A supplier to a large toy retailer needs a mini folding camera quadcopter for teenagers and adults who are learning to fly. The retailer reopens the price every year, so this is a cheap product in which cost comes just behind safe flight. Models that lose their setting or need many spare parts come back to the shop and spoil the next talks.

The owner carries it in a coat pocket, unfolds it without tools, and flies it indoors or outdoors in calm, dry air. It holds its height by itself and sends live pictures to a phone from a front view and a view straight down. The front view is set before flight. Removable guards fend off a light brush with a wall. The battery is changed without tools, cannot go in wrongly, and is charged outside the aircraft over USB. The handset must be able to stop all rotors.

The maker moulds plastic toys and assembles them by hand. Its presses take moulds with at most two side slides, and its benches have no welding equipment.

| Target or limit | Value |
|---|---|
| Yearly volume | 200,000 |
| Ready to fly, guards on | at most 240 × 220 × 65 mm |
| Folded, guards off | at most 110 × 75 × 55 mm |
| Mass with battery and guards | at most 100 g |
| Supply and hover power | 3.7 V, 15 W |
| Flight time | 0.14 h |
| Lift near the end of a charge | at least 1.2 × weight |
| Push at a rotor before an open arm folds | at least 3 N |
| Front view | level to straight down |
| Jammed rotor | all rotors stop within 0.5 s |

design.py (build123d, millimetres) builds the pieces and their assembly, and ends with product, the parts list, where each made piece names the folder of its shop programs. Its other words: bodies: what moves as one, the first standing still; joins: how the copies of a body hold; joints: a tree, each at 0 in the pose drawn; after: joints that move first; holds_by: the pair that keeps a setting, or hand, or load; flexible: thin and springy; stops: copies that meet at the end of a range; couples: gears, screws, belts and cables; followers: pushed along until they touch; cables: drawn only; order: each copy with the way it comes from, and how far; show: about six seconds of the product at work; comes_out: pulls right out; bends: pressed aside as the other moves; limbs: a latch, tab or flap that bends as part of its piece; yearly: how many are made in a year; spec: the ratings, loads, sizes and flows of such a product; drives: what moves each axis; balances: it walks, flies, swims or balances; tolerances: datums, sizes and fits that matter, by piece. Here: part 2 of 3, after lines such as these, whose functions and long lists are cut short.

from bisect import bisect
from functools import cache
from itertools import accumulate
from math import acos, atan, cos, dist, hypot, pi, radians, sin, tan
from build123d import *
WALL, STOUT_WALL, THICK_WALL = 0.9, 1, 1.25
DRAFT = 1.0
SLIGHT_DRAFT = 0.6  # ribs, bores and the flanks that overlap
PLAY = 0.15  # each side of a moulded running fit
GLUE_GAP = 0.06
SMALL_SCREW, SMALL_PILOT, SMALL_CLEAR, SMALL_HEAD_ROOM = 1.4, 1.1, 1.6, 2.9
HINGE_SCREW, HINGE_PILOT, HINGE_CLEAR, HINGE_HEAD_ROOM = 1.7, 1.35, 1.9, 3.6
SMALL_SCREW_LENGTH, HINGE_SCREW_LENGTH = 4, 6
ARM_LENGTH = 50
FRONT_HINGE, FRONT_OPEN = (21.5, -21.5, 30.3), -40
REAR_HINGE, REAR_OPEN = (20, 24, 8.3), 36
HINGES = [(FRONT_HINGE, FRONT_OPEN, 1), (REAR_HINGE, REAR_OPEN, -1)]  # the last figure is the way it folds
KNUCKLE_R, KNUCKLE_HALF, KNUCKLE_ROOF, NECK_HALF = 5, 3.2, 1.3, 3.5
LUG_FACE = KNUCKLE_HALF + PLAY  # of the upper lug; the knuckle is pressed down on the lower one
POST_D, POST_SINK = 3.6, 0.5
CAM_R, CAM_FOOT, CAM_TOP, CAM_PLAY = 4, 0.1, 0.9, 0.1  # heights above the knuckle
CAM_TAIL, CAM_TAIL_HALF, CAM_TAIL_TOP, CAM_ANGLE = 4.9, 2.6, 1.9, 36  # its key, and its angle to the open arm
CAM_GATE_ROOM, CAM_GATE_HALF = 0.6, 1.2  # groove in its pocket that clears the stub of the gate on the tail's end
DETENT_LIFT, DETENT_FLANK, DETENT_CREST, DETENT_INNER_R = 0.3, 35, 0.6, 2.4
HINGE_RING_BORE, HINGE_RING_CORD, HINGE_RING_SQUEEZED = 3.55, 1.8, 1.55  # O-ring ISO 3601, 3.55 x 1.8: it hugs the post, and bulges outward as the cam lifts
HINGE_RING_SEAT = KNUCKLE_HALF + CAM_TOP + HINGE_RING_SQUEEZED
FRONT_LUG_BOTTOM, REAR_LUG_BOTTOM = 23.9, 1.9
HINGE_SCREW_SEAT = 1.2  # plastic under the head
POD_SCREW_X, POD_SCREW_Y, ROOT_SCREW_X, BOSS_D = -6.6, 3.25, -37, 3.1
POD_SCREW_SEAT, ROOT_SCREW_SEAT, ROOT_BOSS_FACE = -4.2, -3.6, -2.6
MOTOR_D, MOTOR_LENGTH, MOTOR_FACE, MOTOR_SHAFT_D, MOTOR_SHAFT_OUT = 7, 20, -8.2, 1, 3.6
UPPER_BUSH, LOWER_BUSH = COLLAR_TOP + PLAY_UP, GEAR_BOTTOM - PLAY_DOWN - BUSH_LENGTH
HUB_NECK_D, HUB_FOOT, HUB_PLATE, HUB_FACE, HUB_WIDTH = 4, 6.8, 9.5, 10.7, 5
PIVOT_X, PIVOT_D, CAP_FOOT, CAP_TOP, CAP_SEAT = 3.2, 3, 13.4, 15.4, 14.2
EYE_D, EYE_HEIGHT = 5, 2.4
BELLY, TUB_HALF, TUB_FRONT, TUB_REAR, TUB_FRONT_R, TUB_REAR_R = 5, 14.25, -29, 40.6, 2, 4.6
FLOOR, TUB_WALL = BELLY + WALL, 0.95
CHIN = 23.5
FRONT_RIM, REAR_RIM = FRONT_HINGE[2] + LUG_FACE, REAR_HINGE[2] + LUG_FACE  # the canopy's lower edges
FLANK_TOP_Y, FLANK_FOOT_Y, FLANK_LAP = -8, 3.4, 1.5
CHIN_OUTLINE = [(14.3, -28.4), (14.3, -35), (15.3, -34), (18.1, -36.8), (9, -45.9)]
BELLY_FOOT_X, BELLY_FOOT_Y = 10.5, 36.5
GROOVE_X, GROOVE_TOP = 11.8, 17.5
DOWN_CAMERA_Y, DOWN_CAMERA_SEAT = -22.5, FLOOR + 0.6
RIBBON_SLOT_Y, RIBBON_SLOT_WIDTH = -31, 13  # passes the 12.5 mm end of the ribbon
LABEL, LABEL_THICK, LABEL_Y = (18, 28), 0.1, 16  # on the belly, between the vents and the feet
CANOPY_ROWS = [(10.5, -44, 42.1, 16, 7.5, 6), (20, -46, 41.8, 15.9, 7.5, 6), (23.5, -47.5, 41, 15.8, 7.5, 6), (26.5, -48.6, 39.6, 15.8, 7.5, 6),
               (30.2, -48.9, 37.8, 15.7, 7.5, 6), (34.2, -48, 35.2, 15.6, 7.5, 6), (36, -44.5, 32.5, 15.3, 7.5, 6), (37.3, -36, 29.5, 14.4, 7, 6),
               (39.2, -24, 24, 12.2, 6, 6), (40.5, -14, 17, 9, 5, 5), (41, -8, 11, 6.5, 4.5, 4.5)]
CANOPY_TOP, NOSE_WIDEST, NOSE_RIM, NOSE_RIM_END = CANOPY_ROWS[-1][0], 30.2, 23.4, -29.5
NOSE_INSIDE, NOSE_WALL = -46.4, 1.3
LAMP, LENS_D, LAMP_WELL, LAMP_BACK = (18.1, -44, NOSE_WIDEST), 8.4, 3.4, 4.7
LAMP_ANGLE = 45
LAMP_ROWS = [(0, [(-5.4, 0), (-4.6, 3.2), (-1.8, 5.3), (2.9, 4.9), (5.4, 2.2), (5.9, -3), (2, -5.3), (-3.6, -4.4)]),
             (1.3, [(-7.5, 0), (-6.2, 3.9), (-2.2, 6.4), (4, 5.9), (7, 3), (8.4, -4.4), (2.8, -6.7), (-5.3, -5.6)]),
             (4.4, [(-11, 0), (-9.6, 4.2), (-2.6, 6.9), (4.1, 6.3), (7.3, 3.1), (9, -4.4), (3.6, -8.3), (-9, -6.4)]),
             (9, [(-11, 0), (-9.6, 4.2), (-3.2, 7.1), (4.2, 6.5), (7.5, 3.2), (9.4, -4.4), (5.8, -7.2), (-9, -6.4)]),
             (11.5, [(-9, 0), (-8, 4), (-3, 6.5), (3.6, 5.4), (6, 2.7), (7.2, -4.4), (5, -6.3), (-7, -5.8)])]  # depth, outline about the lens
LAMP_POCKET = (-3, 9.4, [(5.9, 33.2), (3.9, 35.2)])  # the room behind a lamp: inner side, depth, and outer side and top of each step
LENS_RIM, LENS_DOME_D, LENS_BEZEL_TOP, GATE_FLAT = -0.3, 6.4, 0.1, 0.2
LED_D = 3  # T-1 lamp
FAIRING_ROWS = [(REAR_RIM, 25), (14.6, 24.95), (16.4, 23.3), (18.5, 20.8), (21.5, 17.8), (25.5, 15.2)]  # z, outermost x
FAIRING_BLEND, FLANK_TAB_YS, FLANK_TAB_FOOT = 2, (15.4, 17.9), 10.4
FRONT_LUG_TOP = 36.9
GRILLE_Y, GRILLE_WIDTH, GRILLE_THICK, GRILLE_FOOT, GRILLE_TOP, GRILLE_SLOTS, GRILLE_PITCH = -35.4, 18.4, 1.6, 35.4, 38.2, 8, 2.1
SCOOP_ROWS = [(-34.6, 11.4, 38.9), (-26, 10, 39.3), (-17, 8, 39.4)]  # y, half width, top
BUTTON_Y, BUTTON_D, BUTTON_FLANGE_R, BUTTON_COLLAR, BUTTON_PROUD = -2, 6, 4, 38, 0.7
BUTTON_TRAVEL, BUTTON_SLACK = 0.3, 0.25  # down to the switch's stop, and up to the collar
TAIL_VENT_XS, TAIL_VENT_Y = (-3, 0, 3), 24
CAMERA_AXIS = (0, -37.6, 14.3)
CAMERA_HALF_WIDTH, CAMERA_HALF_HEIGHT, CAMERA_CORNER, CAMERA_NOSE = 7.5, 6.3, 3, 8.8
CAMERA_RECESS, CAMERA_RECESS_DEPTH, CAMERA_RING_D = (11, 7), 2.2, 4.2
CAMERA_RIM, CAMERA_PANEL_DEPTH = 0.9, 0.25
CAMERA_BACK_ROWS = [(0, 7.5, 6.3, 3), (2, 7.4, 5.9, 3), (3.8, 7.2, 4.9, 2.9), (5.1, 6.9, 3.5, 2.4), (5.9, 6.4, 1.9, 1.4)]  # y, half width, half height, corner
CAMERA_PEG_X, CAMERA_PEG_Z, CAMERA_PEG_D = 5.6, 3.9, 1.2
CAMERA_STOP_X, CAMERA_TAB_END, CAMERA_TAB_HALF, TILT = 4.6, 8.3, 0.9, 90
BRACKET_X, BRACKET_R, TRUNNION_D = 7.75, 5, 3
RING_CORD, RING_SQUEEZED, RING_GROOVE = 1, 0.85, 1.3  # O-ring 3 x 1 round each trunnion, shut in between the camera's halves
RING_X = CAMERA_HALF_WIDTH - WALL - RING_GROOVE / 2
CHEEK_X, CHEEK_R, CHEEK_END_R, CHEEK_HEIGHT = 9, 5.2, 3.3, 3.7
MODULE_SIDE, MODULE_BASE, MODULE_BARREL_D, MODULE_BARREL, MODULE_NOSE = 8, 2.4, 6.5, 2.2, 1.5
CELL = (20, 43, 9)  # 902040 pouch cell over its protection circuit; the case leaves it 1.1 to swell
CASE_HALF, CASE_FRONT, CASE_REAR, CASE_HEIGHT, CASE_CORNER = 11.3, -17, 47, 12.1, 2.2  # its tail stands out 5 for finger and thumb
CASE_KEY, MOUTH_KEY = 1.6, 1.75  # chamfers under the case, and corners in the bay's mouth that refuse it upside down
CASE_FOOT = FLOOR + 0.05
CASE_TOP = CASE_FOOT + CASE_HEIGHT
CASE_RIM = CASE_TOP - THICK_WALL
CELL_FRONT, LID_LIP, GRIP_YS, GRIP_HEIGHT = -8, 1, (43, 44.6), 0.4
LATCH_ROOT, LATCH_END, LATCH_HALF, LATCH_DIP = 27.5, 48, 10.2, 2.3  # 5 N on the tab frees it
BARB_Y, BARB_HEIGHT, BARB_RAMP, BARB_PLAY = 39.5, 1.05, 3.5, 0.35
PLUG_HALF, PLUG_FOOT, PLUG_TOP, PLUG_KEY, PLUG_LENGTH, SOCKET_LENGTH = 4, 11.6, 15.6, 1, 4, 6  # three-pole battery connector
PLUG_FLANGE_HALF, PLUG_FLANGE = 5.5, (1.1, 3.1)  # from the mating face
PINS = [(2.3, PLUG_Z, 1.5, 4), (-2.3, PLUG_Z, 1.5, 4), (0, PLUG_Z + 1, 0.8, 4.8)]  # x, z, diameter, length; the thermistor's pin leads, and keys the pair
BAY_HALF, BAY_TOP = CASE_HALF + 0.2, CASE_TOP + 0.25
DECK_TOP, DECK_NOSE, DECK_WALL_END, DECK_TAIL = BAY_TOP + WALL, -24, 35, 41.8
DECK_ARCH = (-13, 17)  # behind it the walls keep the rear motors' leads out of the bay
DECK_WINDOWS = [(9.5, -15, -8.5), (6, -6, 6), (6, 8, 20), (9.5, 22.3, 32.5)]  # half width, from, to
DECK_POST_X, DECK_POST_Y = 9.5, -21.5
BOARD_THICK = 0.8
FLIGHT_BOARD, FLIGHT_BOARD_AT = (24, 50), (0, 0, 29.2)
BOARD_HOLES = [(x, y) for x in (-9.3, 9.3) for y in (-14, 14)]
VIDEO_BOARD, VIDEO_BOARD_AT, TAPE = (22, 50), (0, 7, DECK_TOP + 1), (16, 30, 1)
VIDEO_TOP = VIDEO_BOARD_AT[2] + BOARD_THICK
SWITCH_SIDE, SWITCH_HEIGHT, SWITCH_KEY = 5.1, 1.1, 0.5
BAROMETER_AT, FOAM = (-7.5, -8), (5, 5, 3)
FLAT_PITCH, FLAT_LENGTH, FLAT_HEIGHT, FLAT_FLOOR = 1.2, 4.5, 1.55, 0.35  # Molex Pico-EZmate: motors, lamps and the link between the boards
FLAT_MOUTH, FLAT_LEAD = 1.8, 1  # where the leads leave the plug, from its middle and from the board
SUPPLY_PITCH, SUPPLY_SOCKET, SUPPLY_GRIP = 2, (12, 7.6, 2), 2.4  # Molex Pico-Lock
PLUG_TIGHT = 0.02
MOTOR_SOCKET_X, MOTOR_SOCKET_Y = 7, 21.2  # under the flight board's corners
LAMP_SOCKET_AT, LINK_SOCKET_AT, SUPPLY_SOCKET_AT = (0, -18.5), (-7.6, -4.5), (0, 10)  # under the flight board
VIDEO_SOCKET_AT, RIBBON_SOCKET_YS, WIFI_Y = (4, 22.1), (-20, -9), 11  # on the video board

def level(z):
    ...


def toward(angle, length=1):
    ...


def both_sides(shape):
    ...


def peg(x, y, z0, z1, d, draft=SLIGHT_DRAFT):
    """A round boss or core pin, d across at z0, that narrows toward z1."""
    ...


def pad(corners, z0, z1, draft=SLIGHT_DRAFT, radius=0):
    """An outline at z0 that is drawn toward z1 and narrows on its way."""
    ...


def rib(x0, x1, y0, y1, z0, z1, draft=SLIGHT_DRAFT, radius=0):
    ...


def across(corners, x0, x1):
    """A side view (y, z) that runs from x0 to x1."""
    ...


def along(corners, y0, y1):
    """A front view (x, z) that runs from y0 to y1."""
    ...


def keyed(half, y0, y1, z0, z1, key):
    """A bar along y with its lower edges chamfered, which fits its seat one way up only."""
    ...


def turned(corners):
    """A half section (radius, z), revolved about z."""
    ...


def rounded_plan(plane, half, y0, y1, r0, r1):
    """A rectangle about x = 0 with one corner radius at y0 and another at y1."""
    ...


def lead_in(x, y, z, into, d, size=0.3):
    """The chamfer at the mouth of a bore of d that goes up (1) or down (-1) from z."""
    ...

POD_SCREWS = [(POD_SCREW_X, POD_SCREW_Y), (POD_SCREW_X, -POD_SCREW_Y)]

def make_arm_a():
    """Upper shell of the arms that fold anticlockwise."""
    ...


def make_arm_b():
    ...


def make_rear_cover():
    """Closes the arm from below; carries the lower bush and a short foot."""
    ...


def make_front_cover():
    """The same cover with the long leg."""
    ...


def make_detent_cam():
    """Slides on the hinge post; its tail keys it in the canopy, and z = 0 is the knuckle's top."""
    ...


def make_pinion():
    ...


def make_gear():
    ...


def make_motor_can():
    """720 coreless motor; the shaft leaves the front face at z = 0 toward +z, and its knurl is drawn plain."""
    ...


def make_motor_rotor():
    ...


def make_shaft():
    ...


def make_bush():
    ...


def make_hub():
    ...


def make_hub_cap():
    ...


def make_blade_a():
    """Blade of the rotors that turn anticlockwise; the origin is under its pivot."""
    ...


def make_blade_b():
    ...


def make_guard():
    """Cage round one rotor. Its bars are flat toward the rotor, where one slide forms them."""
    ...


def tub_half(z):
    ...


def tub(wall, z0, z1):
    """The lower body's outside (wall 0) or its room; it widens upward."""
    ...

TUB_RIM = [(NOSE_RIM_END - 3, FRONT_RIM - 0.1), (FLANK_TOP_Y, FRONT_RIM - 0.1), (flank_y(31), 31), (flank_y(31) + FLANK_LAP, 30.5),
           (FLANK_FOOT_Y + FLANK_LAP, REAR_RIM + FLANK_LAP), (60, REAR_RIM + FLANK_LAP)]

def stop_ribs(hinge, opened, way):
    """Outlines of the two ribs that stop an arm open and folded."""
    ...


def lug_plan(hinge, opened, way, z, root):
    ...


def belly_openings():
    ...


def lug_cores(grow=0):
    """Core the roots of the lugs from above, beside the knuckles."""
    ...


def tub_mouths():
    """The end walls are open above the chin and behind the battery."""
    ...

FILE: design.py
def make_lower_body():
    camera_y, camera_z = CAMERA_AXIS[1:]
    with BuildPart() as body:
        with BuildPart() as shell:
            add(tub(0, BELLY, FRONT_RIM))
            chamfer(shell.edges().group_by(Axis.Z)[0], 0.6)
        add(tub(TUB_WALL, FLOOR, FRONT_RIM + 1), mode=Mode.SUBTRACT)
        add(across([*TUB_RIM, (60, 45), (TUB_RIM[0][0], 45)], -20, 20), mode=Mode.SUBTRACT)
        add(tub_mouths(), mode=Mode.SUBTRACT)
        # chin under the nose, with the camera's brackets and stops
        add(pad([*CHIN_OUTLINE, *[(-x, y) for x, y in CHIN_OUTLINE[::-1]]], CHIN + WALL, CHIN, DRAFT))
        with BuildPart(mode=Mode.PRIVATE) as bracket:
            add(rib(BRACKET_X - 0.1, CHEEK_X + 0.1, camera_y - BRACKET_R - 0.1, TUB_FRONT + 0.5, CHIN + 0.2, camera_z - BRACKET_R))
            fillet(bracket.edges().filter_by(Axis.X).group_by(Axis.Z)[0].sort_by(Axis.Y)[0], BRACKET_R - 0.1)
            with BuildSketch(Plane.YZ):
                with Locations((camera_y, camera_z)):
                    Circle(TRUNNION_D / 2 + GLUE_GAP / 2)
            extrude(amount=CHEEK_X + 1, mode=Mode.SUBTRACT)
            add(rib(CAMERA_STOP_X - 0.5, CAMERA_STOP_X + 0.5, camera_y - BRACKET_R, camera_y - CAMERA_TAB_HALF, CHIN + 0.2, camera_z + CAMERA_HALF_HEIGHT + 0.02))
        add(both_sides(bracket.part))
        add(rib(-RIBBON_SLOT_WIDTH / 2, RIBBON_SLOT_WIDTH / 2, RIBBON_SLOT_Y - 1, RIBBON_SLOT_Y + 1, CHIN - 0.1, CHIN + 2, 0, 0.6), mode=Mode.SUBTRACT)
        add(both_sides(rib(GROOVE_X - 1.4, GROOVE_X + 1.6, TUB_FRONT + 0.5, TUB_FRONT + 1.7, FLOOR - 0.1, GROOVE_TOP + 1)))  # backs the groove
        add(both_sides(rib(GROOVE_X - 0.45, GROOVE_X + 0.45, TUB_FRONT - 2, TUB_FRONT + 0.35, BELLY - 1, GROOVE_TOP)), mode=Mode.SUBTRACT)
        # sockets of the arms: lug, stop ribs, and between these a window for the motor's leads
        for (hinge, opened, way), bottom in zip(HINGES, (FRONT_LUG_BOTTOM, REAR_LUG_BOTTOM)):
            x, y, z = hinge
            face, top = z - KNUCKLE_HALF, z + KNUCKLE_HALF
            ribs = stop_ribs(hinge, opened, way)
            root = tub_half(z) - WALL if way > 0 else BELLY_FOOT_X
            with BuildPart(mode=Mode.PRIVATE) as socket:
                extrude(lug_plan(hinge, opened, way, face, root), amount=bottom - face, dir=(0, 0, 1))
                if way < 0:
                    add(rib(root, TUB_HALF - 0.3, ribs[1][-1][1], ribs[0][-1][1], BELLY + 0.5, face - 0.1, 0))
                add([pad(outline, face, top) for outline in ribs])
            add(both_sides(socket.part))
            add(both_sides(rib(tub_half(z) - 2.1, x, ribs[0][0][1], ribs[1][0][1], FRONT_RIM + 1 if way > 0 else REAR_RIM + 2, face, 0)), mode=Mode.SUBTRACT)
            seat = face - POST_SINK - HINGE_SCREW_SEAT
            for cut in (peg(x, y, face, face - POST_SINK, POST_D, 0), peg(x, y, face, bottom, HINGE_CLEAR, 0), peg(x, y, bottom, seat, HINGE_HEAD_ROOM, 0)):
                add(both_sides(cut), mode=Mode.SUBTRACT)
        add(lug_cores(), mode=Mode.SUBTRACT)
        # feet
        add(both_sides(peg(BELLY_FOOT_X, BELLY_FOOT_Y, BELLY + 0.3, 0, 6, 15)))
        add(both_sides(peg(BELLY_FOOT_X, BELLY_FOOT_Y, FLOOR + 0.1, WALL, 4, 15)), mode=Mode.SUBTRACT)
        # keying corners in the battery's mouth
        add(both_sides(along([(BAY_HALF + 0.3, FLOOR + MOUTH_KEY + 0.2), (BAY_HALF + 0.3, FLOOR - 0.1), (BAY_HALF - MOUTH_KEY, FLOOR - 0.1)], TUB_REAR - 1.9, TUB_REAR - 0.6)))
        # bulkhead that stops the battery; the plug's flange drops in between it and the ribs of the downward camera's pocket
        add(rib(-DECK_POST_X - 0.6, DECK_POST_X + 0.6, CASE_FRONT - PLUG_FLANGE[0], CASE_FRONT + 0.1, FLOOR - 0.1, PLUG_TOP))
        add(plug_notch(CASE_FRONT - 2, CASE_FRONT + 1), mode=Mode.SUBTRACT)
        half = MODULE_SIDE / 2 + 0.1
        for side in (1, -1):
            add(rib(side * half, side * (half + 1.3), DOWN_CAMERA_Y - 1.5, CASE_FRONT - PLUG_FLANGE[1], FLOOR - 0.1, PLUG_TOP - 1))
        add(peg(0, DOWN_CAMERA_Y, FLOOR - 0.1, DOWN_CAMERA_SEAT, 2 * half + 1))
        add(peg(0, DOWN_CAMERA_Y, BELLY, DOWN_CAMERA_SEAT, CAMERA_RING_D + 0.2, 0), mode=Mode.SUBTRACT)
        add(lead_in(0, DOWN_CAMERA_Y, BELLY, 1, CAMERA_RING_D + 0.2, 0.5), mode=Mode.SUBTRACT)
        # posts of the deck, which brace the bulkhead
        add(both_sides(peg(DECK_POST_X, DECK_POST_Y, FLOOR - 0.1, BAY_TOP, BOSS_D + 0.2)))
        add(both_sides(rib(DECK_POST_X - 0.55, DECK_POST_X + 0.55, DECK_POST_Y, CASE_FRONT - 0.5, FLOOR - 0.1, PLUG_TOP - 0.5)))
        add(both_sides(peg(DECK_POST_X, DECK_POST_Y, BAY_TOP, BAY_TOP - SMALL_SCREW_LENGTH, SMALL_PILOT, 0)), mode=Mode.SUBTRACT)
        add(belly_openings(), mode=Mode.SUBTRACT)
    return body.part


# ---------------------------------------------------------------- canopy

def smoothed(rows, count):
    """Rounds the corners of a table of sections and spaces them evenly, so that a loft through them flows."""
    for _ in range(4):
        cuts = [tuple(a + (b - a) * share for a, b in zip(low, high)) for low, high in zip(rows, rows[1:]) for share in (0.25, 0.75)]
        rows = [rows[0], *cuts[1:-1], rows[-1]]
    run = [0, *accumulate(dist(low, high) for low, high in zip(rows, rows[1:]))]
    even = []
    for step in range(count):
        k = bisect(run, run[-1] * step / count) - 1
        share = (run[-1] * step / count - run[k]) / (run[k + 1] - run[k])
        even.append(tuple(a + (b - a) * share for a, b in zip(rows[k], rows[k + 1])))
    return [*even, rows[-1]]


def canopy_rows(wall):
    def inside(z, nose):
        return nose + NOSE_WALL if z > 35 else NOSE_INSIDE + (z - NOSE_RIM) * tan(radians(DRAFT))

    rows = []
    for z, nose, tail, half, r0, r1 in CANOPY_ROWS:
        down, inward = (wall, 0.35 * wall) if z > 37 else (wall * (z > 33 or z < 11), wall)
        rows.append((z - down, nose + inward / WALL * (inside(z, nose) - nose), tail - inward * (1.2 if z > 22 else 1), half - inward, r0 - inward, r1 - inward))
    return smoothed(rows, 24)


@cache
def canopy_body(wall):
    with BuildPart() as body:
        loft([rounded_plan(level(z), half, nose, tail, r0, r1) for z, nose, tail, half, r0, r1 in canopy_rows(wall)])
    return body.part


def fairing(wall):
    """Sloping cover over the rear knuckle."""
    with BuildPart() as body:
        for z, x in smoothed(FAIRING_ROWS, 12):
            with BuildSketch(level(z - wall * (1 if z > REAR_RIM else 0.5))):
                with Locations(((x - wall + 3) / 2, REAR_HINGE[1])):
                    SlotOverall(x - wall - 3, 2 * (KNUCKLE_R - wall) - (z - REAR_RIM) * 0.06)
        loft()
    return body.part


def on_fairing_root(edge):
    flank = CANOPY_ROWS[0][3]
    return (edge @ 0.5).Z > REAR_RIM + 0.2 and all(abs(abs(at.X) - flank) < 0.4 and abs(at.Y - REAR_HINGE[1]) < KNUCKLE_R + 0.5 for at in (edge @ 0, edge @ 0.5, edge @ 1))


def scoop(wall):
    """Air scoop on the hood."""
    with BuildPart() as body:
        for y, half, top in SCOOP_ROWS:
            with BuildSketch(Plane.XZ.offset(-y - wall)) as section:
                half, top = half - 1.4 * wall, top - wall
                Polygon((-half - 1, top - 3), (half + 1, top - 3), (half - 1, top), (1 - half, top), align=None)
                fillet(section.vertices().group_by(Axis.Y)[-1], 1.5)
        loft()
    return body.part


def lamp_plane(depth=0):
    """Faces out of the lamp on the side of +x; its x runs outward, its y up."""
    return Plane(LAMP, x_dir=toward(LAMP_ANGLE), z_dir=toward(LAMP_ANGLE - 90)).offset(-depth)


def at_lamp(side, depth):
    return tuple(lamp_plane(depth).from_local_coords((side, 0)))[:2]


def lamp_pocket(grow=0):
    inner, depth, steps = LAMP_POCKET
    front, back = LAMP_BACK + 0.1 - grow, depth + grow
    with BuildPart() as pocket:
        for outer, top in steps:
            add(pad([at_lamp(*corner) for corner in ((inner, front), (outer + grow, front), (outer + grow, back), (inner, back))], 21, top + grow))
    return pocket.part


CANOPY_RIM = [(-60, NOSE_RIM), (NOSE_RIM_END - 0.3, NOSE_RIM), (NOSE_RIM_END, FRONT_RIM), (FLANK_TOP_Y, FRONT_RIM), (FLANK_FOOT_Y, REAR_RIM), (60, REAR_RIM)]


def hinge_post(hinge, root):
    """The post on which an arm turns; it starts so far above the canopy's rim."""
    x, y, z = hinge
    return peg(x, y, z + LUG_FACE + root, z - KNUCKLE_HALF - POST_SINK, POST_D + 2 * root * tan(radians(SLIGHT_DRAFT)))


def cam_pocket(hinge, opened, way):
    """Holds a detent's O-ring and cam, and keys the cam's tail."""
    rim, half = hinge[2] + LUG_FACE, CAM_TAIL_HALF + CAM_PLAY
    pocket = peg(0, 0, rim - 1, hinge[2] + HINGE_RING_SEAT, 2 * (CAM_R + CAM_PLAY), 0) + rib(-CAM_TAIL - CAM_PLAY, 0, -half, half, rim - 1, hinge[2] + HINGE_RING_SEAT, 0)
    pocket += rib(-CAM_TAIL - CAM_GATE_ROOM, 0, -CAM_GATE_HALF, CAM_GATE_HALF, rim - 1, rim + CAM_TOP + DETENT_LIFT, 0)
    return Location((*hinge[:2], 0), (0, 0, opened + way * CAM_ANGLE)) * pocket


def ring_collar():
    """Hangs in the fairing, round the rear post: the O-ring's seat, which four ribs carry in to the post, and two cheeks for the cam's tail."""
    x, y, z = REAR_HINGE
    seat, half = z + HINGE_RING_SEAT, CAM_TAIL_HALF + CAM_PLAY
    cheeks = [rib(x - CAM_TAIL + 0.1, x, y + side * (half - 0.15), y + side * (CAM_R + 0.5), seat + 12, REAR_RIM - 1) for side in (1, -1)]
    ribs = [rib(x - dx, x + dx, y - dy, y + dy, seat + 5, seat) for dx, dy in ((CAM_R, STOUT_WALL / 2), (STOUT_WALL / 2, CAM_R))]
    return peg(x, y, seat + 12, seat, 2 * CAM_R + 0.8) + cheeks - peg(x, y, seat, seat + 5, POST_D + 2) + ribs


def battery_mouth():
    return rib(-BAY_HALF - 0.15, BAY_HALF + 0.15, TUB_REAR - 4, 50, REAR_RIM - 1, DECK_TOP)


def canopy_openings():
    """Slot of the grille and vents in the tail, formed from outside."""
    return [rib(-GRILLE_WIDTH / 2, GRILLE_WIDTH / 2, GRILLE_Y - GRILLE_THICK / 2, GRILLE_Y + GRILLE_THICK / 2, GRILLE_FOOT, 45, 0),
            *[rib(x - 0.7, x + 0.7, TAIL_VENT_Y - 3, TAIL_VENT_Y + 3, 45, 35, SLIGHT_DRAFT, 0.5) for x in TAIL_VENT_XS]]


def make_canopy():
    with BuildPart() as canopy:
        add(canopy_body(0))
        add(across([*CANOPY_RIM, (60, 0), (-60, 0)], -30, 30), mode=Mode.SUBTRACT)
        # fairings of the rear arms, blended into the flanks; lamp pods; lugs of the front arms
        add(both_sides(fairing(0)))
        fillet(canopy.edges().filter_by(on_fairing_root), FAIRING_BLEND)
        with BuildPart(mode=Mode.PRIVATE) as pod:
            for depth, outline in LAMP_ROWS:
                with BuildSketch(lamp_plane(depth)) as section:
                    Polygon(*outline, align=None)
                    fillet(section.vertices(), 1.6)
            loft(ruled=True)
        with BuildPart(mode=Mode.PRIVATE) as lug:
            with BuildSketch(level(FRONT_RIM)):
                with Locations((FRONT_HINGE[0] - 7, FRONT_HINGE[1])):
                    SlotCenterToCenter(14, 2 * KNUCKLE_R)
            extrude(amount=FRONT_LUG_TOP - FRONT_RIM, taper=SLIGHT_DRAFT)
            fillet(lug.edges().group_by(Axis.Z)[-1], 1)
        for part in (pod.part, lug.part):
            add(both_sides(part))
        add(scoop(0))
        with BuildPart(mode=Mode.PRIVATE) as room:
            add(canopy_body(WALL))
            add(both_sides(pad([at_lamp(-16, LAMP_BACK), at_lamp(14, LAMP_BACK), at_lamp(14, -8), at_lamp(-16, -8)], 40, 5)), mode=Mode.SUBTRACT)
        add([room.part, scoop(WALL + 0.1)], mode=Mode.SUBTRACT)
        add(both_sides(fairing(WALL) - hinge_post(REAR_HINGE, 12) - ring_collar()) + both_sides(lamp_pocket()), mode=Mode.SUBTRACT)
        add(battery_mouth(), mode=Mode.SUBTRACT)
        for d, depth in ((LENS_D + GLUE_GAP, LAMP_WELL), (LED_D + 0.1, LAMP_BACK + 0.5)):
            add(both_sides(lamp_plane() * peg(0, 0, 1, -depth, d, 0)), mode=Mode.SUBTRACT)
        # a tab on the rim in front of each rear knuckle
        add(both_sides(rib(CANOPY_ROWS[0][3] - WALL, CANOPY_ROWS[0][3] - 0.02, *FLANK_TAB_YS, REAR_RIM + 0.1, FLANK_TAB_FOOT)))
        # pockets of the detents, hinge posts, board bosses and the button's collar
        for hinge in HINGES:
            add(both_sides(cam_pocket(*hinge)), mode=Mode.SUBTRACT)
        for x, y, z in (FRONT_HINGE, REAR_HINGE):
            tip = z - KNUCKLE_HALF - POST_SINK
            add(both_sides(hinge_post((x, y, z), HINGE_RING_SEAT - LUG_FACE)))
            add(both_sides(peg(x, y, tip, tip + HINGE_SCREW_LENGTH, HINGE_PILOT + 0.05)), mode=Mode.SUBTRACT)
        board_top = FLIGHT_BOARD_AT[2] + BOARD_THICK
        for x, y in BOARD_HOLES:
            add(peg(x, y, 39.4, board_top, BOSS_D + 0.1))
            add(peg(x, y, board_top, board_top + SMALL_SCREW_LENGTH, SMALL_PILOT, 0), mode=Mode.SUBTRACT)
        add(peg(0, BUTTON_Y, CANOPY_TOP - 0.5, BUTTON_COLLAR, BUTTON_D + 2.2))
        add(peg(0, BUTTON_Y, CANOPY_TOP + 1, BUTTON_COLLAR, BUTTON_D + 2 * PLAY, 0), mode=Mode.SUBTRACT)
        add(canopy_openings(), mode=Mode.SUBTRACT)
    return canopy.part


def make_grille():
    """Ribbed strip that is glued into the mouth of the scoop."""
    with BuildPart() as grille:
        with Locations((0, 0, GRILLE_TOP)):
            Box(GRILLE_WIDTH - GLUE_GAP, GRILLE_THICK - GLUE_GAP, GRILLE_TOP - GRILLE_FOOT - 0.4, align=(Align.CENTER, Align.CENTER, Align.MAX))
        with BuildSketch(level(GRILLE_TOP)):
            with Locations((0, -GRILLE_THICK / 2)):
                with GridLocations(GRILLE_PITCH, 0, GRILLE_SLOTS, 1):
                    Rectangle(1, 1.4)
        extrude(amount=-1.4, mode=Mode.SUBTRACT)
    return grille.part


def make_lens():
    """Cup with a dome inside a raised bezel, glued into the lamp's well; z points out of the lamp."""
    r, dome = LENS_D / 2, LENS_DOME_D / 2
    with BuildPart() as lens:
        with BuildSketch(Plane.XZ):
            with BuildLine():
                Polyline((dome, LENS_RIM), (dome + 0.2, LENS_BEZEL_TOP), (r - 0.3, LENS_BEZEL_TOP), (r, LENS_RIM), (r, -2.2), (r - 0.3, -LAMP_WELL),
                         (r - 1.3, -LAMP_WELL), (r - 1.35, -1.3), (0, -0.6), (0, 0.5))
                TangentArc((0, 0.5), (dome, LENS_RIM), tangent=(1, 0))
            make_face()
        revolve(axis=Axis.Z)
        add(rib(r - GATE_FLAT, r + 1, -r, r, 1, -LAMP_WELL, 0), mode=Mode.SUBTRACT)  # flat for the gate
    return lens.part


def make_led():
    with BuildPart() as led:
        add(peg(0, 0, 0, 1, 3.8, 0))
        add(peg(0, 0, 1, 5.2, LED_D, 0))
        fillet(led.edges().group_by(Axis.Z)[-1], 1.45)
        for x in (-1.25, 1.25):
            add(rib(x - 0.25, x + 0.25, -0.25, 0.25, 0, -4, 0))
    return led.part


SWITCH_FOOT = FLIGHT_BOARD_AT[2] + BOARD_THICK
KEY_TOP = SWITCH_FOOT + SWITCH_HEIGHT + SWITCH_KEY
FLANGE_TOP = BUTTON_COLLAR - BUTTON_SLACK


def make_button():
    r, flange, top = BUTTON_D / 2, FLANGE_TOP - 0.9, CANOPY_TOP + BUTTON_PROUD
    with BuildPart() as button:
        add(turned([(0, KEY_TOP), (1, KEY_TOP), (1.1, top - 1.1), (r - 1, top - 1.1), (r - 0.95, flange), (BUTTON_FLANGE_R, flange), (BUTTON_FLANGE_R, FLANGE_TOP),
                    (r, FLANGE_TOP), (r - 0.04, top - 0.3), (r - 0.4, top), (0, top)]))
    return button.part


# ---------------------------------------------------------------- cameras: these pieces look along +z, with y up

def camera_section(z, half_width, half_height, corner):
    return rounded_plan(level(z), half_width, -half_height, half_height, corner, corner)


def trunnion_bore():
    """Through both halves, with a lead-in and the groove of a friction ring at each end."""
    r = TRUNNION_D / 2
    groove = Solid.make_cylinder(r + RING_SQUEEZED, RING_GROOVE, Plane.YZ.offset(RING_X - RING_GROOVE / 2))
    mouth = Solid.make_cone(r, r + 0.5, 0.5, Plane.YZ.offset(CAMERA_HALF_WIDTH - 0.4))
    return Solid.make_cylinder(r + 0.1, 20, Plane.YZ.offset(-10)) + both_sides(groove) + both_sides(mouth)


def trunnion_pads(z0, z1):
    """Thicken the walls round the rings' grooves."""
    return both_sides(rib(RING_X - RING_GROOVE / 2 - WALL, CAMERA_HALF_WIDTH, -CAMERA_PEG_Z, CAMERA_PEG_Z, z0, z1))


CAMERA_PEGS = [(x * CAMERA_PEG_X, y * CAMERA_PEG_Z) for x in (1, -1) for y in (1, -1)]
MODULE_SEAT = CAMERA_NOSE - CAMERA_RECESS_DEPTH - THICK_WALL


def make_camera_front():
    with BuildPart() as front:
        extrude(camera_section(0, CAMERA_HALF_WIDTH, CAMERA_HALF_HEIGHT, CAMERA_CORNER), amount=CAMERA_NOSE, taper=DRAFT)
        fillet(front.edges().group_by(Axis.Z)[-1], 0.4)
        with BuildPart(mode=Mode.SUBTRACT):  # the face lies sunk inside a narrow rim
            extrude(camera_section(CAMERA_NOSE, *(size - CAMERA_RIM for size in (CAMERA_HALF_WIDTH, CAMERA_HALF_HEIGHT, CAMERA_CORNER))), amount=-CAMERA_PANEL_DEPTH, taper=10)
        with BuildPart(mode=Mode.SUBTRACT):
            extrude(camera_section(0, *(size - THICK_WALL for size in (CAMERA_HALF_WIDTH, CAMERA_HALF_HEIGHT, CAMERA_CORNER))), amount=MODULE_SEAT, taper=DRAFT)
            add(trunnion_pads(MODULE_SEAT, 0), mode=Mode.SUBTRACT)
        with BuildSketch(level(CAMERA_NOSE)):
            RectangleRounded(*CAMERA_RECESS, 1.8)
        extrude(amount=-CAMERA_RECESS_DEPTH, taper=10, mode=Mode.SUBTRACT)
        add(peg(0, 0, 0, CAMERA_NOSE, CAMERA_RING_D + 0.1, 0), mode=Mode.SUBTRACT)
        for x, y in CAMERA_PEGS:
            add(peg(x, y, MODULE_SEAT + 0.1, 0, 3.2))
            add(peg(x, y, 0, 3, CAMERA_PEG_D + GLUE_GAP, 0), mode=Mode.SUBTRACT)
        add(trunnion_bore(), mode=Mode.SUBTRACT)
    return front.part


def camera_back_body(wall):
    with BuildPart() as body:
        loft([camera_section(-y * (1 - wall / CAMERA_BACK_ROWS[-1][0]), width - wall, height - wall * (1 - y / 9), corner - wall * (1 - y / 9)) for y, width, height, corner in CAMERA_BACK_ROWS])
    return body.part


def ribbon_way():
    """The ribbon is slipped edgewise down this slot, for its end is wider than its slit."""
    return rib(-0.7, 0.7, 0, CAMERA_HALF_HEIGHT + 1, -CAMERA_TAB_END, 0)


def make_camera_back():
    with BuildPart() as back:
        add(camera_back_body(0))
        with BuildPart(mode=Mode.SUBTRACT):
            add(camera_back_body(THICK_WALL))
            add([peg(x, y, -CAMERA_BACK_ROWS[-1][0], 0, 2.7) for x, y in CAMERA_PEGS] + trunnion_pads(-CAMERA_BACK_ROWS[-1][0], 0), mode=Mode.SUBTRACT)
        for x, y in CAMERA_PEGS:
            add(peg(x, y, 0, 2.2, CAMERA_PEG_D, 0))
        # two tabs meet the stops under the chin when it looks straight down; against the front wall they set it on its axis for the cheeks
        add(both_sides(rib(CAMERA_STOP_X - 1, CAMERA_STOP_X + 1, -CAMERA_TAB_HALF, CAMERA_TAB_HALF, 0.4 - CAMERA_BACK_ROWS[-1][0], -CAMERA_TAB_END, 0)))
        add(rib(-3.3, 3.3, -0.6, 0.6, -3, -CAMERA_TAB_END, 0, 0.4), mode=Mode.SUBTRACT)  # slit of the ribbon
        add(ribbon_way(), mode=Mode.SUBTRACT)
        add(trunnion_bore(), mode=Mode.SUBTRACT)
    return back.part


def make_cheek():
    """Round cheek; its peg is the trunnion on which the camera tilts."""
    r, tip = TRUNNION_D / 2, RING_X - RING_GROOVE / 2 - WALL - CHEEK_X
    with BuildPart() as cheek:
        with BuildSketch(Plane.XZ):
            with BuildLine():
                Polyline((CHEEK_END_R + 0.3, CHEEK_HEIGHT - 0.5), (CHEEK_END_R, CHEEK_HEIGHT - 0.5), (CHEEK_END_R - 0.3, CHEEK_HEIGHT), (0, CHEEK_HEIGHT), (0, tip), (r - 0.4, tip), (r, tip + 0.7),
                         (r, CHEEK_HEIGHT - 1.3), (CHEEK_END_R - 0.2, CHEEK_HEIGHT - 1.5), (CHEEK_R - 1.1, 0), (CHEEK_R, 0))
                TangentArc((CHEEK_R, 0), (CHEEK_END_R + 0.3, CHEEK_HEIGHT - 0.5), tangent=(-0.06, 1))
            make_face()
        revolve(axis=Axis.Z)
    return cheek.part


def make_o_ring(bore, cord):
    with BuildPart() as ring:
        Torus((bore + cord) / 2, cord / 2)
    return ring.part


def make_camera_module():
    """8 x 8 camera on its ribbon; z = 0 is the shoulder of the lens barrel."""
    with BuildPart() as module:
        add(rib(-MODULE_SIDE / 2, MODULE_SIDE / 2, -MODULE_SIDE / 2, MODULE_SIDE / 2, -MODULE_BARREL, -MODULE_BARREL - MODULE_BASE, 0))
        add(peg(0, 0, 0, -MODULE_BARREL, MODULE_BARREL_D, 0))
        add(peg(0, 0, 0, MODULE_NOSE, CAMERA_RING_D, 0))
        add(peg(0, 0, MODULE_NOSE, MODULE_NOSE - 0.4, 3, 35), mode=Mode.SUBTRACT)
        with Locations((0, 0, MODULE_NOSE - 1.3)):
            Sphere(1.2)
    return module.part


# ---------------------------------------------------------------- battery and deck

def plug_notch(y0, y1):
    """The seat of one half of the battery connector, open upward."""
    return keyed(PLUG_HALF + 0.05, y0, y1, PLUG_FOOT, CASE_TOP, PLUG_KEY)


def case_notches():
    """For the socket, and for the latch to dip into; the notch's floor keeps the latch from being overbent."""
    return [plug_notch(CASE_FRONT - 1, CASE_FRONT + SOCKET_LENGTH), rib(-CASE_HALF - 1, CASE_HALF + 1, CASE_REAR - CASE_CORNER - 0.2, CASE_REAR + 1, CASE_TOP, CASE_RIM - LATCH_DIP)]


def case_body(wall):
    with BuildPart() as body:
        add(rib(wall - CASE_HALF, CASE_HALF - wall, CASE_FRONT + wall, CASE_REAR - wall, CASE_RIM, CASE_FOOT + wall, radius=CASE_CORNER - wall))
        chamfer(body.edges().group_by(Axis.Z)[0], CASE_KEY - 0.6 * wall)
    return body.part


def grip_ribs(z, way):
    return [across([(y - 0.5, z), (y + 0.5, z), (y + 0.2, z + way * GRIP_HEIGHT), (y - 0.2, z + way * GRIP_HEIGHT)], -8, 8) for y in GRIP_YS]


def make_battery_case():
    floor, back, cell_end = CASE_FOOT + WALL, CASE_FRONT + PLUG_FLANGE[1], CELL_FRONT + CELL[1] + 0.4
    with BuildPart() as case:
        add(case_body(0))
        add(case_body(WALL), mode=Mode.SUBTRACT)
        add(grip_ribs(CASE_FOOT, -1))
        # pocket that takes the socket's flange, and a wall behind the cell
        add(rib(-PLUG_FLANGE_HALF - 1.2, PLUG_FLANGE_HALF + 1.2, back, back + 1.1, floor - 0.1, PLUG_TOP - 0.5))
        add(both_sides(rib(PLUG_FLANGE_HALF + 0.1, PLUG_FLANGE_HALF + 1.2, CASE_FRONT + WALL - 0.1, back + 0.5, floor - 0.1, PLUG_TOP - 0.5)))
        with BuildPart():
            add(rib(-CASE_HALF, CASE_HALF, cell_end, cell_end + 1.1, floor - 0.1, floor + CELL[2] - 0.1))
            add(case_body(WALL / 2), mode=Mode.INTERSECT)
        add(case_notches(), mode=Mode.SUBTRACT)
    return case.part


def make_battery_lid():
    """Closed over the cell; its rear end is the latch."""
    under, inner = CASE_RIM, CASE_HALF - WALL - GLUE_GAP
    with BuildPart() as lid:
        add(rib(-CASE_HALF, CASE_HALF, CASE_FRONT, CASE_REAR, under, CASE_TOP, 3, CASE_CORNER))
        split(bisect_by=Plane.XZ.offset(-LATCH_ROOT))
        add(rib(1.1 - inner, inner - 1.1, CASE_FRONT + 2.5, LATCH_ROOT - 2, under, CASE_TOP - STOUT_WALL, 3, 1), mode=Mode.SUBTRACT)
        # lips that are cemented inside the case's walls, and a tab that holds the socket down
        add(both_sides(rib(inner - 0.95, inner, CASE_FRONT + CASE_CORNER, LATCH_ROOT - 0.2, under, under - LID_LIP, DRAFT)))
        add(rib(0.1 - PLUG_HALF, PLUG_HALF - 0.1, CASE_FRONT + 0.1, CASE_FRONT + 2, under, PLUG_TOP + 0.05, 0))
        # latch: tongue with a thumb tab, and barb with a ramp
        add(across([(LATCH_ROOT - 1, under), (LATCH_END, under), (LATCH_END, CASE_TOP + 1), (LATCH_END - 1, CASE_TOP + 1), (LATCH_END - 2, CASE_TOP), (LATCH_ROOT - 1, CASE_TOP)], -LATCH_HALF, LATCH_HALF))
        add(grip_ribs(CASE_TOP, 1))
        add(across([(BARB_Y - BARB_RAMP, CASE_TOP), (BARB_Y, CASE_TOP), (BARB_Y, CASE_TOP + BARB_HEIGHT), (BARB_Y - 0.5, CASE_TOP + BARB_HEIGHT)], -2.5, 2.5))
    return lid.part

def make_cell():
    with BuildPart() as cell:
        Box(*CELL, align=(Align.CENTER, Align.MIN, Align.MIN))
        fillet(cell.edges().filter_by(Axis.Y), 1.5)
    return cell.part


def connector_half(way, length):
    """Body and flange; the mating face is y = 0."""
    return [keyed(PLUG_HALF, 0, way * length, PLUG_FOOT, PLUG_TOP, PLUG_KEY), rib(-PLUG_FLANGE_HALF, PLUG_FLANGE_HALF, *(way * y for y in PLUG_FLANGE), PLUG_FOOT, PLUG_TOP, 0)]


def make_battery_socket():
    with BuildPart() as socket:
        add(connector_half(1, SOCKET_LENGTH))
        for x, z, d, length in PINS:
            with Locations(Plane((x, 0, z), z_dir=(0, -1, 0))):
                CounterSinkHole(d / 2 + 0.02, d / 2 + 0.35, length + 0.5)
    return socket.part


def make_battery_plug():
    with BuildPart() as plug:
        add(connector_half(-1, PLUG_LENGTH))
        for x, z, d, length in PINS:
            with BuildSketch(Plane.XZ):
                with Locations((x, z)):
                    Circle(d / 2)
            extrude(amount=-length)
            chamfer(plug.edges(Select.LAST).group_by(Axis.Y)[-1], d / 4)
    return plug.part


def deck_arch():
    return rib(-20, 20, *DECK_ARCH, FLOOR - 1, BAY_TOP - 1.5)


def make_deck():
    """Tunnel over the battery; holds the plug down and carries the video board."""
    half = BAY_HALF + WALL
    with BuildPart() as deck:
        add(rib(-half - 0.12, half + 0.12, CASE_FRONT + 0.5, DECK_WALL_END, FLOOR, DECK_TOP))
        add(rib(-BAY_HALF - 0.12, BAY_HALF + 0.12, CASE_FRONT - 1, DECK_WALL_END + 1, FLOOR, BAY_TOP), mode=Mode.SUBTRACT)
        add(deck_arch(), mode=Mode.SUBTRACT)
        add(rib(-BAY_HALF, BAY_HALF, DECK_NOSE, CASE_FRONT + 3, BAY_TOP, DECK_TOP, 0, 2))
        add(rib(-7.4, 7.4, DECK_NOSE - 1, CASE_FRONT - PLUG_FLANGE[0] - 0.5, BAY_TOP - 1, DECK_TOP + 1, 0, 0.8), mode=Mode.SUBTRACT)
        add(rib(0.1 - PLUG_HALF, PLUG_HALF - 0.1, CASE_FRONT - PLUG_FLANGE[0] - 0.2, CASE_FRONT - 0.2, BAY_TOP, PLUG_TOP + 0.05))
        add(rib(-7.5, 7.5, DECK_WALL_END - 2, DECK_TAIL, BAY_TOP, DECK_TOP, 0, 1))
        add(rib(-3, 3, BARB_Y - BARB_RAMP, BARB_Y + BARB_PLAY, BAY_TOP - 1, DECK_TOP + 1, 0), mode=Mode.SUBTRACT)
        add(both_sides(peg(DECK_POST_X, DECK_POST_Y, BAY_TOP, DECK_TOP, SMALL_CLEAR, 0)), mode=Mode.SUBTRACT)
        add([rib(-half_width, half_width, y0, y1, BAY_TOP - 0.1, DECK_TOP + 1, 0, 2) for half_width, y0, y1 in DECK_WINDOWS], mode=Mode.SUBTRACT)
        # ribs that locate the video board
        for y in (-8, 22):
            add(both_sides(rib(VIDEO_BOARD[0] / 2 + 0.15, VIDEO_BOARD[0] / 2 + 1.1, y - 2, y + 2, DECK_TOP - 0.1, VIDEO_TOP + 0.3)))
    return deck.part


# ---------------------------------------------------------------- boards and small parts

BOARD_CORNER = 2.5


def make_flight_board():
    with BuildPart() as board:
        with BuildSketch():
            RectangleRounded(*FLIGHT_BOARD, BOARD_CORNER)
            with Locations(*BOARD_HOLES):
                Circle(SMALL_CLEAR / 2, mode=Mode.SUBTRACT)
        extrude(amount=BOARD_THICK)
    return board.part


def make_video_board():
    with BuildPart() as board:
        with BuildSketch():
            RectangleRounded(*VIDEO_BOARD, BOARD_CORNER)
        extrude(amount=BOARD_THICK)
    return board.part


def foam_pad(width, length, thick):
    with BuildPart() as foam:
        with BuildSketch():
            RectangleRounded(width, length, 1)
        extrude(amount=thick)
    return foam.part


def make_foam_tape():
    return foam_pad(*TAPE)


def make_warning_label():
    with BuildPart() as label:
        with BuildSketch():
            RectangleRounded(*LABEL, 1)
        extrude(amount=LABEL_THICK)
    return label.part


def make_barometer_foam():
    """Open-cell, and stuck by its rim only, so that the barometer's port under it breathes."""
    return foam_pad(*FOAM)


def make_switch():
    with BuildPart() as switch:
        Box(SWITCH_SIDE, SWITCH_SIDE, SWITCH_HEIGHT, align=(Align.CENTER, Align.CENTER, Align.MIN))
        add(peg(0, 0, SWITCH_HEIGHT, SWITCH_HEIGHT - 0.4 - BUTTON_TRAVEL, 2.1, 0), mode=Mode.SUBTRACT)
    return switch.part


def make_switch_key():
    with BuildPart() as key:
        add(peg(0, 0, SWITCH_HEIGHT - 0.4, SWITCH_HEIGHT + SWITCH_KEY, 2, 0))
    return key.part


def flat_plug_plan(ways, grow):
    """Two chamfered corners key it; the leads leave toward -y."""
    half, end = ways * FLAT_PITCH / 2 + 0.3 + grow, FLAT_MOUTH + grow
    return [(-half, -end), (half, -end), (half, end - 0.6), (half - 0.6, end), (0.6 - half, end), (-half, end - 0.6)]


def make_flat_socket(ways):
    """A tray into which the plug is pressed from above; z = 0 is the board."""
    half = ways * FLAT_PITCH / 2
    with BuildPart() as socket:
        Box(2 * half + 1.8, FLAT_LENGTH, FLAT_HEIGHT, align=(Align.CENTER, Align.CENTER, Align.MIN))
        add(pad(flat_plug_plan(ways, 0), FLAT_FLOOR, FLAT_HEIGHT, 0), mode=Mode.SUBTRACT)
        add(rib(0.2 - half, half - 0.2, -FLAT_LENGTH, 0, FLAT_FLOOR + 0.2, FLAT_HEIGHT, 0), mode=Mode.SUBTRACT)
    return socket.part


def make_flat_plug(ways):
    with BuildPart() as plug:
        add(pad(flat_plug_plan(ways, PLUG_TIGHT), FLAT_FLOOR, FLAT_HEIGHT, 0))
        chamfer(plug.edges().group_by(Axis.Z)[0], 0.15)
    return plug.part


def supply_tongue(grow):
    """The part of the supply plug that enters its socket from -y."""
    _, length, height = SUPPLY_SOCKET
    return keyed(2 * SUPPLY_PITCH + 0.5 + grow, -length / 2, 1, 0.35 - grow, height - 0.35 + grow, 0.6)


def make_supply_socket():
    with BuildPart() as socket:
        Box(*SUPPLY_SOCKET, align=(Align.CENTER, Align.CENTER, Align.MIN))
        add(supply_tongue(0), mode=Mode.SUBTRACT)
    return socket.part


def make_supply_plug():
    width, length, height = SUPPLY_SOCKET
    with BuildPart() as plug:
        add(supply_tongue(PLUG_TIGHT))
        chamfer(plug.edges().group_by(Axis.Y)[-1], 0.2)
        add(rib(1 - width / 2, width / 2 - 1, -length / 2 - SUPPLY_GRIP, -length / 2, 0.15, height, 0))
    return plug.part


def make_screw(d, length, head_d, head_height):
    """Pan-head thread-forming screw with a cross recess."""
    with BuildPart() as screw:
        add(turned([(0, -length), (0.15, -length), (d / 2, 0.8 * d - length), (d / 2, 0), (head_d / 2, 0), (head_d / 2, 0.58 * head_height), (0.35 * head_d, head_height), (0, head_height)]))
        with BuildSketch(level(head_height)):
            Rectangle(0.55 * head_d, 0.3)
            Rectangle(0.3, 0.55 * head_d)
        extrude(amount=-0.55 * head_height, mode=Mode.SUBTRACT)
    return screw.part


# ---------------------------------------------------------------- places

# Corners as the pilot calls them: name, hinge, side, angle of the arm, way of folding, way of the rotor, angle of the blades from the arm
CORNERS = [("front left", FRONT_HINGE, 1, FRONT_OPEN, 1, -1, 20), ("front right", FRONT_HINGE, -1, 180 - FRONT_OPEN, -1, 1, 20),
           ("rear left", REAR_HINGE, 1, REAR_OPEN, -1, 1, 25), ("rear right", REAR_HINGE, -1, 180 - REAR_OPEN, 1, -1, 10)]
ARMS = [Location((side * x, y, z), (0, 0, angle)) * Pos(ARM_LENGTH, 0, 0) for _, (x, y, z), side, angle, *_ in CORNERS]
ROTORS = [arm * Rot(0, 0, corner[-1]) for arm, corner in zip(ARMS, CORNERS)]
PIVOTS = [[rotor * Rot(0, 0, turn) * Pos(PIVOT_X, 0, 0) for turn in (0, 180)] for rotor in ROTORS]
MOTOR_PLACE = Pos(MOTOR_FACE, 0, 0) * Rot(0, 90, 0)
PINION_PLACE = Rot(0, -90, 0) * Rot(0, 0, 180)
BLADE_LIFT = Pos(0, 0, (HUB_FACE + CAP_FOOT - EYE_HEIGHT) / 2)
UPSIDE_DOWN = Rot(180, 0, 0)
COVER_SCREWS = [*[Pos(x, y, POD_SCREW_SEAT) * UPSIDE_DOWN for x, y in POD_SCREWS], Pos(ROOT_SCREW_X, 0, ROOT_SCREW_SEAT) * UPSIDE_DOWN]
CAMS = [Location((side * x, y, z + KNUCKLE_HALF), (0, 0, angle + way * CAM_ANGLE)) for _, (x, y, z), side, angle, way, *_ in CORNERS]
HINGE_SCREWS = [Pos(side * x, y, z - KNUCKLE_HALF - POST_SINK - HINGE_SCREW_SEAT) * UPSIDE_DOWN for _, (x, y, z), side, *_ in CORNERS]
LAMPS = [Plane((side * LAMP[0], *LAMP[1:]), x_dir=toward(side * LAMP_ANGLE), z_dir=toward(side * LAMP_ANGLE - 90)).location for side in (1, -1)]
CAMERA = Location(CAMERA_AXIS, (90, 0, 0))
PLUG_AT = Pos(0, CASE_FRONT, 0)


def under_board(x, y, end):
    """A socket under the flight board; its leads leave toward the tail (1) or the nose (-1)."""
    return Location((x, y, FLIGHT_BOARD_AT[2]), (0, 0, 90 + 90 * end)) * Rot(0, 180, 0)


MOTOR_SOCKETS = [under_board(side * MOTOR_SOCKET_X, -side * way * MOTOR_SOCKET_Y, -side * way) for _, _, side, _, way, *_ in CORNERS]
SIGNAL_SOCKETS = [under_board(*LAMP_SOCKET_AT, -1), under_board(*LINK_SOCKET_AT, 1), Pos(*VIDEO_BOARD_AT[:2], VIDEO_TOP) * Location(VIDEO_SOCKET_AT, 180)]
SUPPLY_AT = under_board(*SUPPLY_SOCKET_AT, -1)

if __name__ == "__main__":
    arm_a, arm_b, front_cover, rear_cover, guard = make_arm_a(), make_arm_b(), make_front_cover(), make_rear_cover(), make_guard()
    can, motor_rotor, pinion, gear, shaft, bush = make_motor_can(), make_motor_rotor(), make_pinion(), make_gear(), make_shaft(), make_bush()
    hub, hub_cap, blade_a, blade_b = make_hub(), make_hub_cap(), make_blade_a(), make_blade_b()
    lens, led, cheek, module = make_lens(), make_led(), make_cheek(), make_camera_module()
    ring, hinge_ring = make_o_ring(TRUNNION_D, RING_CORD), make_o_ring(HINGE_RING_BORE, HINGE_RING_CORD)
    cam, motor_socket, motor_plug, signal_socket, signal_plug = make_detent_cam(), make_flat_socket(2), make_flat_plug(2), make_flat_socket(4), make_flat_plug(4)
    small_screw, hinge_screw = make_screw(SMALL_SCREW, SMALL_SCREW_LENGTH, 2.7, 1.16), make_screw(HINGE_SCREW, HINGE_SCREW_LENGTH, 3.2, 1.41)
    assembly = Compound(children=[
        Location() * make_canopy(),  # Canopy-1
        Location() * make_lower_body(),  # Lower body-1
        Pos(0, LABEL_Y, BELLY - LABEL_THICK) * make_warning_label(),  # Warning label-1
        Location() * make_deck(),  # Deck-1
        Pos(0, GRILLE_Y, 0) * make_grille(),  # Grille-1
        *[lamp * lens for lamp in LAMPS],  # Lens
        *[lamp * Pos(0, 0, -LAMP_BACK - 1.4) * led for lamp in LAMPS],  # LED
        Pos(0, BUTTON_Y, 0) * make_button(),  # Button-1
        Pos(0, BUTTON_Y, SWITCH_FOOT) * make_switch(),  # Switch-1
        Pos(0, BUTTON_Y, SWITCH_FOOT) * make_switch_key(),  # Switch key-1
        Pos(FLIGHT_BOARD_AT) * make_flight_board(),  # Flight board-1
        Pos(*BAROMETER_AT, SWITCH_FOOT) * make_barometer_foam(),  # Barometer foam-1
        Pos(VIDEO_BOARD_AT) * make_video_board(),  # Video board-1
        Pos(*VIDEO_BOARD_AT[:2], DECK_TOP) * make_foam_tape(),  # Foam tape-1
        CAMERA * make_camera_front(),  # Camera front-1
        CAMERA * make_camera_back(),  # Camera back-1
        CAMERA * Pos(0, 0, MODULE_SEAT) * module,  # Camera module-1
        Pos(0, DOWN_CAMERA_Y, DOWN_CAMERA_SEAT) * UPSIDE_DOWN * module,  # Camera module-2
        *[Location((side * CHEEK_X, *CAMERA_AXIS[1:]), (0, side * 90, 0)) * cheek for side in (1, -1)],  # Cheek
        *[Location((side * RING_X, *CAMERA_AXIS[1:]), (0, 90, 0)) * ring for side in (1, -1)],  # Friction ring
        Location() * make_battery_case(),  # Battery case-1
        Location() * make_battery_lid(),  # Battery lid-1
        Pos(0, CELL_FRONT, CASE_FOOT + WALL) * make_cell(),  # Cell-1
        PLUG_AT * make_battery_socket(),  # Battery socket-1
        PLUG_AT * make_battery_plug(),  # Battery plug-1
        SUPPLY_AT * make_supply_socket(),  # Supply socket-1
        SUPPLY_AT * make_supply_plug(),  # Supply plug-1
        *[place * motor_socket for place in MOTOR_SOCKETS],  # Motor socket
        *[place * motor_plug for place in MOTOR_SOCKETS],  # Motor plug
        *[place * signal_socket for place in SIGNAL_SOCKETS],  # Signal socket
        *[place * signal_plug for place in SIGNAL_SOCKETS],  # Signal plug
        *[place * Pos(0, 0, CAM_TOP + HINGE_RING_SQUEEZED / 2) * hinge_ring for place in CAMS],  # Hinge ring
        *[place * cam for place in CAMS],  # Detent cam
        *[ARMS[k] * arm_a for k in (0, 3)],  # Arm A
        *[ARMS[k] * arm_b for k in (1, 2)],  # Arm B
        *[arm * front_cover for arm in ARMS[:2]],  # Front cover
        *[arm * rear_cover for arm in ARMS[2:]],  # Rear cover
        *[arm * MOTOR_PLACE * can for arm in ARMS],  # Motor can
        *[arm * MOTOR_PLACE * motor_rotor for arm in ARMS],  # Motor rotor
        *[arm * PINION_PLACE * pinion for arm in ARMS],  # Pinion
        *[arm * gear for arm in ARMS],  # Rotor gear
        *[arm * shaft for arm in ARMS],  # Rotor shaft
        *[arm * Pos(0, 0, z) * bush for arm in ARMS for z in (UPPER_BUSH, LOWER_BUSH)],  # Bush
        *[rotor * hub for rotor in ROTORS],  # Hub
        *[rotor * hub_cap for rotor in ROTORS],  # Hub cap
        *[pivot * BLADE_LIFT * blade_a for k in (1, 2) for pivot in PIVOTS[k]],  # Blade A
        *[pivot * BLADE_LIFT * blade_b for k in (0, 3) for pivot in PIVOTS[k]],  # Blade B
        *[arm * guard for arm in ARMS],  # Guard
        *[arm * place * small_screw for arm in ARMS for place in COVER_SCREWS],  # Cover screw
        *[pivot * Pos(0, 0, CAP_SEAT) * small_screw for pair in PIVOTS for pivot in pair],  # Blade screw
        *[Pos(x, y, FLIGHT_BOARD_AT[2]) * UPSIDE_DOWN * small_screw for x, y in BOARD_HOLES],  # Board screw
        *[Pos(side * DECK_POST_X, DECK_POST_Y, DECK_TOP) * small_screw for side in (1, -1)],  # Deck screw
        *[place * hinge_screw for place in HINGE_SCREWS],  # Hinge screw
    ])

TEAL, BLACK = "#19cdb4 plastic", "black plastic"
MOTOR = "coreless DC motor 720, 3.7 V, 48000 rpm free, 0.7 ohm, 4.5 W, knurled 1 mm shaft"
FLAT_PAIR, SUPPLY_PAIR, BATTERY_PAIR = "Molex Pico-EZmate 1.2 mm, 2.5 A", "Molex Pico-Lock 2 mm, 4-way, 5.5 A a contact", "keyed three-pole battery connector 15 A"


def moulded(name, material="ABS", finish=BLACK):
    return {name: {"folder": name.lower().replace(" ", "_"), "material": material, "finish": finish}}


def held(band, *rounds):
    """Tolerances of a piece: its round features (diameter, z) about the z axis keep within the band, each way."""
    return {"features": [{"at": [0, d / 2, z], "size": [-band, band]} for d, z in rounds]}


def point(place, x=0, y=0, z=0):
    return [round(v, 3) for v in (place * Pos(x, y, z)).position]


def heading(place, x=0, y=0, z=0):
    return [round(v, 4) for v in (place * Pos(x, y, z)).position - place.position]


def copies(name, k, count=1):
    """The copies of a piece that belong to corner k."""
    return [f"{name}-{count * k + n + 1}" for n in range(count)]


UP, DOWN, REARWARD = [0, 0, 1], [0, 0, -1], [0, 1, 0]
SHELLS, COVERS = ["Arm A-1", "Arm B-1", "Arm B-2", "Arm A-2"], ["Front cover-1", "Front cover-2", "Rear cover-1", "Rear cover-2"]
BLADES = [copies("Blade B", 0, 2), copies("Blade A", 0, 2), copies("Blade A", 1, 2), copies("Blade B", 1, 2)]
# The motor gives 0.72 mN m/A, and the gears pass 90 % of it. With 3.7 V at the motors a rotor turns 15,200 rpm, takes 2.3 mN m and 1.7 A, and lifts 36 g;
# with 3.3 V it lifts 30 g. Hover is 11,800 rpm and 1.1 A, of which 1 W warms the motor. The board's 2.5 A limit sets the peak.
ROTOR_RPM, ROTOR_TORQUE, PEAK_TORQUE, MOTOR_PEAK_AMPS = 15200, 0.0023, 0.0033, 2.5
FRONT_GUARD_PULL, REAR_GUARD_PULL = 140, 90  # a guard is free after 14 mm; the hand then lays it aside
GUARDS_OFF = {f"{name} guard": FRONT_GUARD_PULL if hinge is FRONT_HINGE else REAR_GUARD_PULL for name, hinge, *_ in CORNERS}
BATTERY_PULL, LATCH_BEND = 60, 5.5
FOLD_SHOWN = 112
BLADE_SWING, BLADE_ASIDE = 129, 70  # until one blade meets the other's eye; to pass the front leg. In flight the spin holds them straight
bodies = {"fuselage": [], "camera": ["Camera front-1", "Camera back-1", "Camera module-1", *copies("Friction ring", 0, 2)], "button": ["Button-1", "Switch key-1"],
          "battery": ["Battery case-1", "Battery lid-1", "Cell-1", "Battery socket-1"]}
joints, joins, stops, couples, followers, drives, bends, arm_steps, rotor_steps, cables = ([] for _ in range(10))
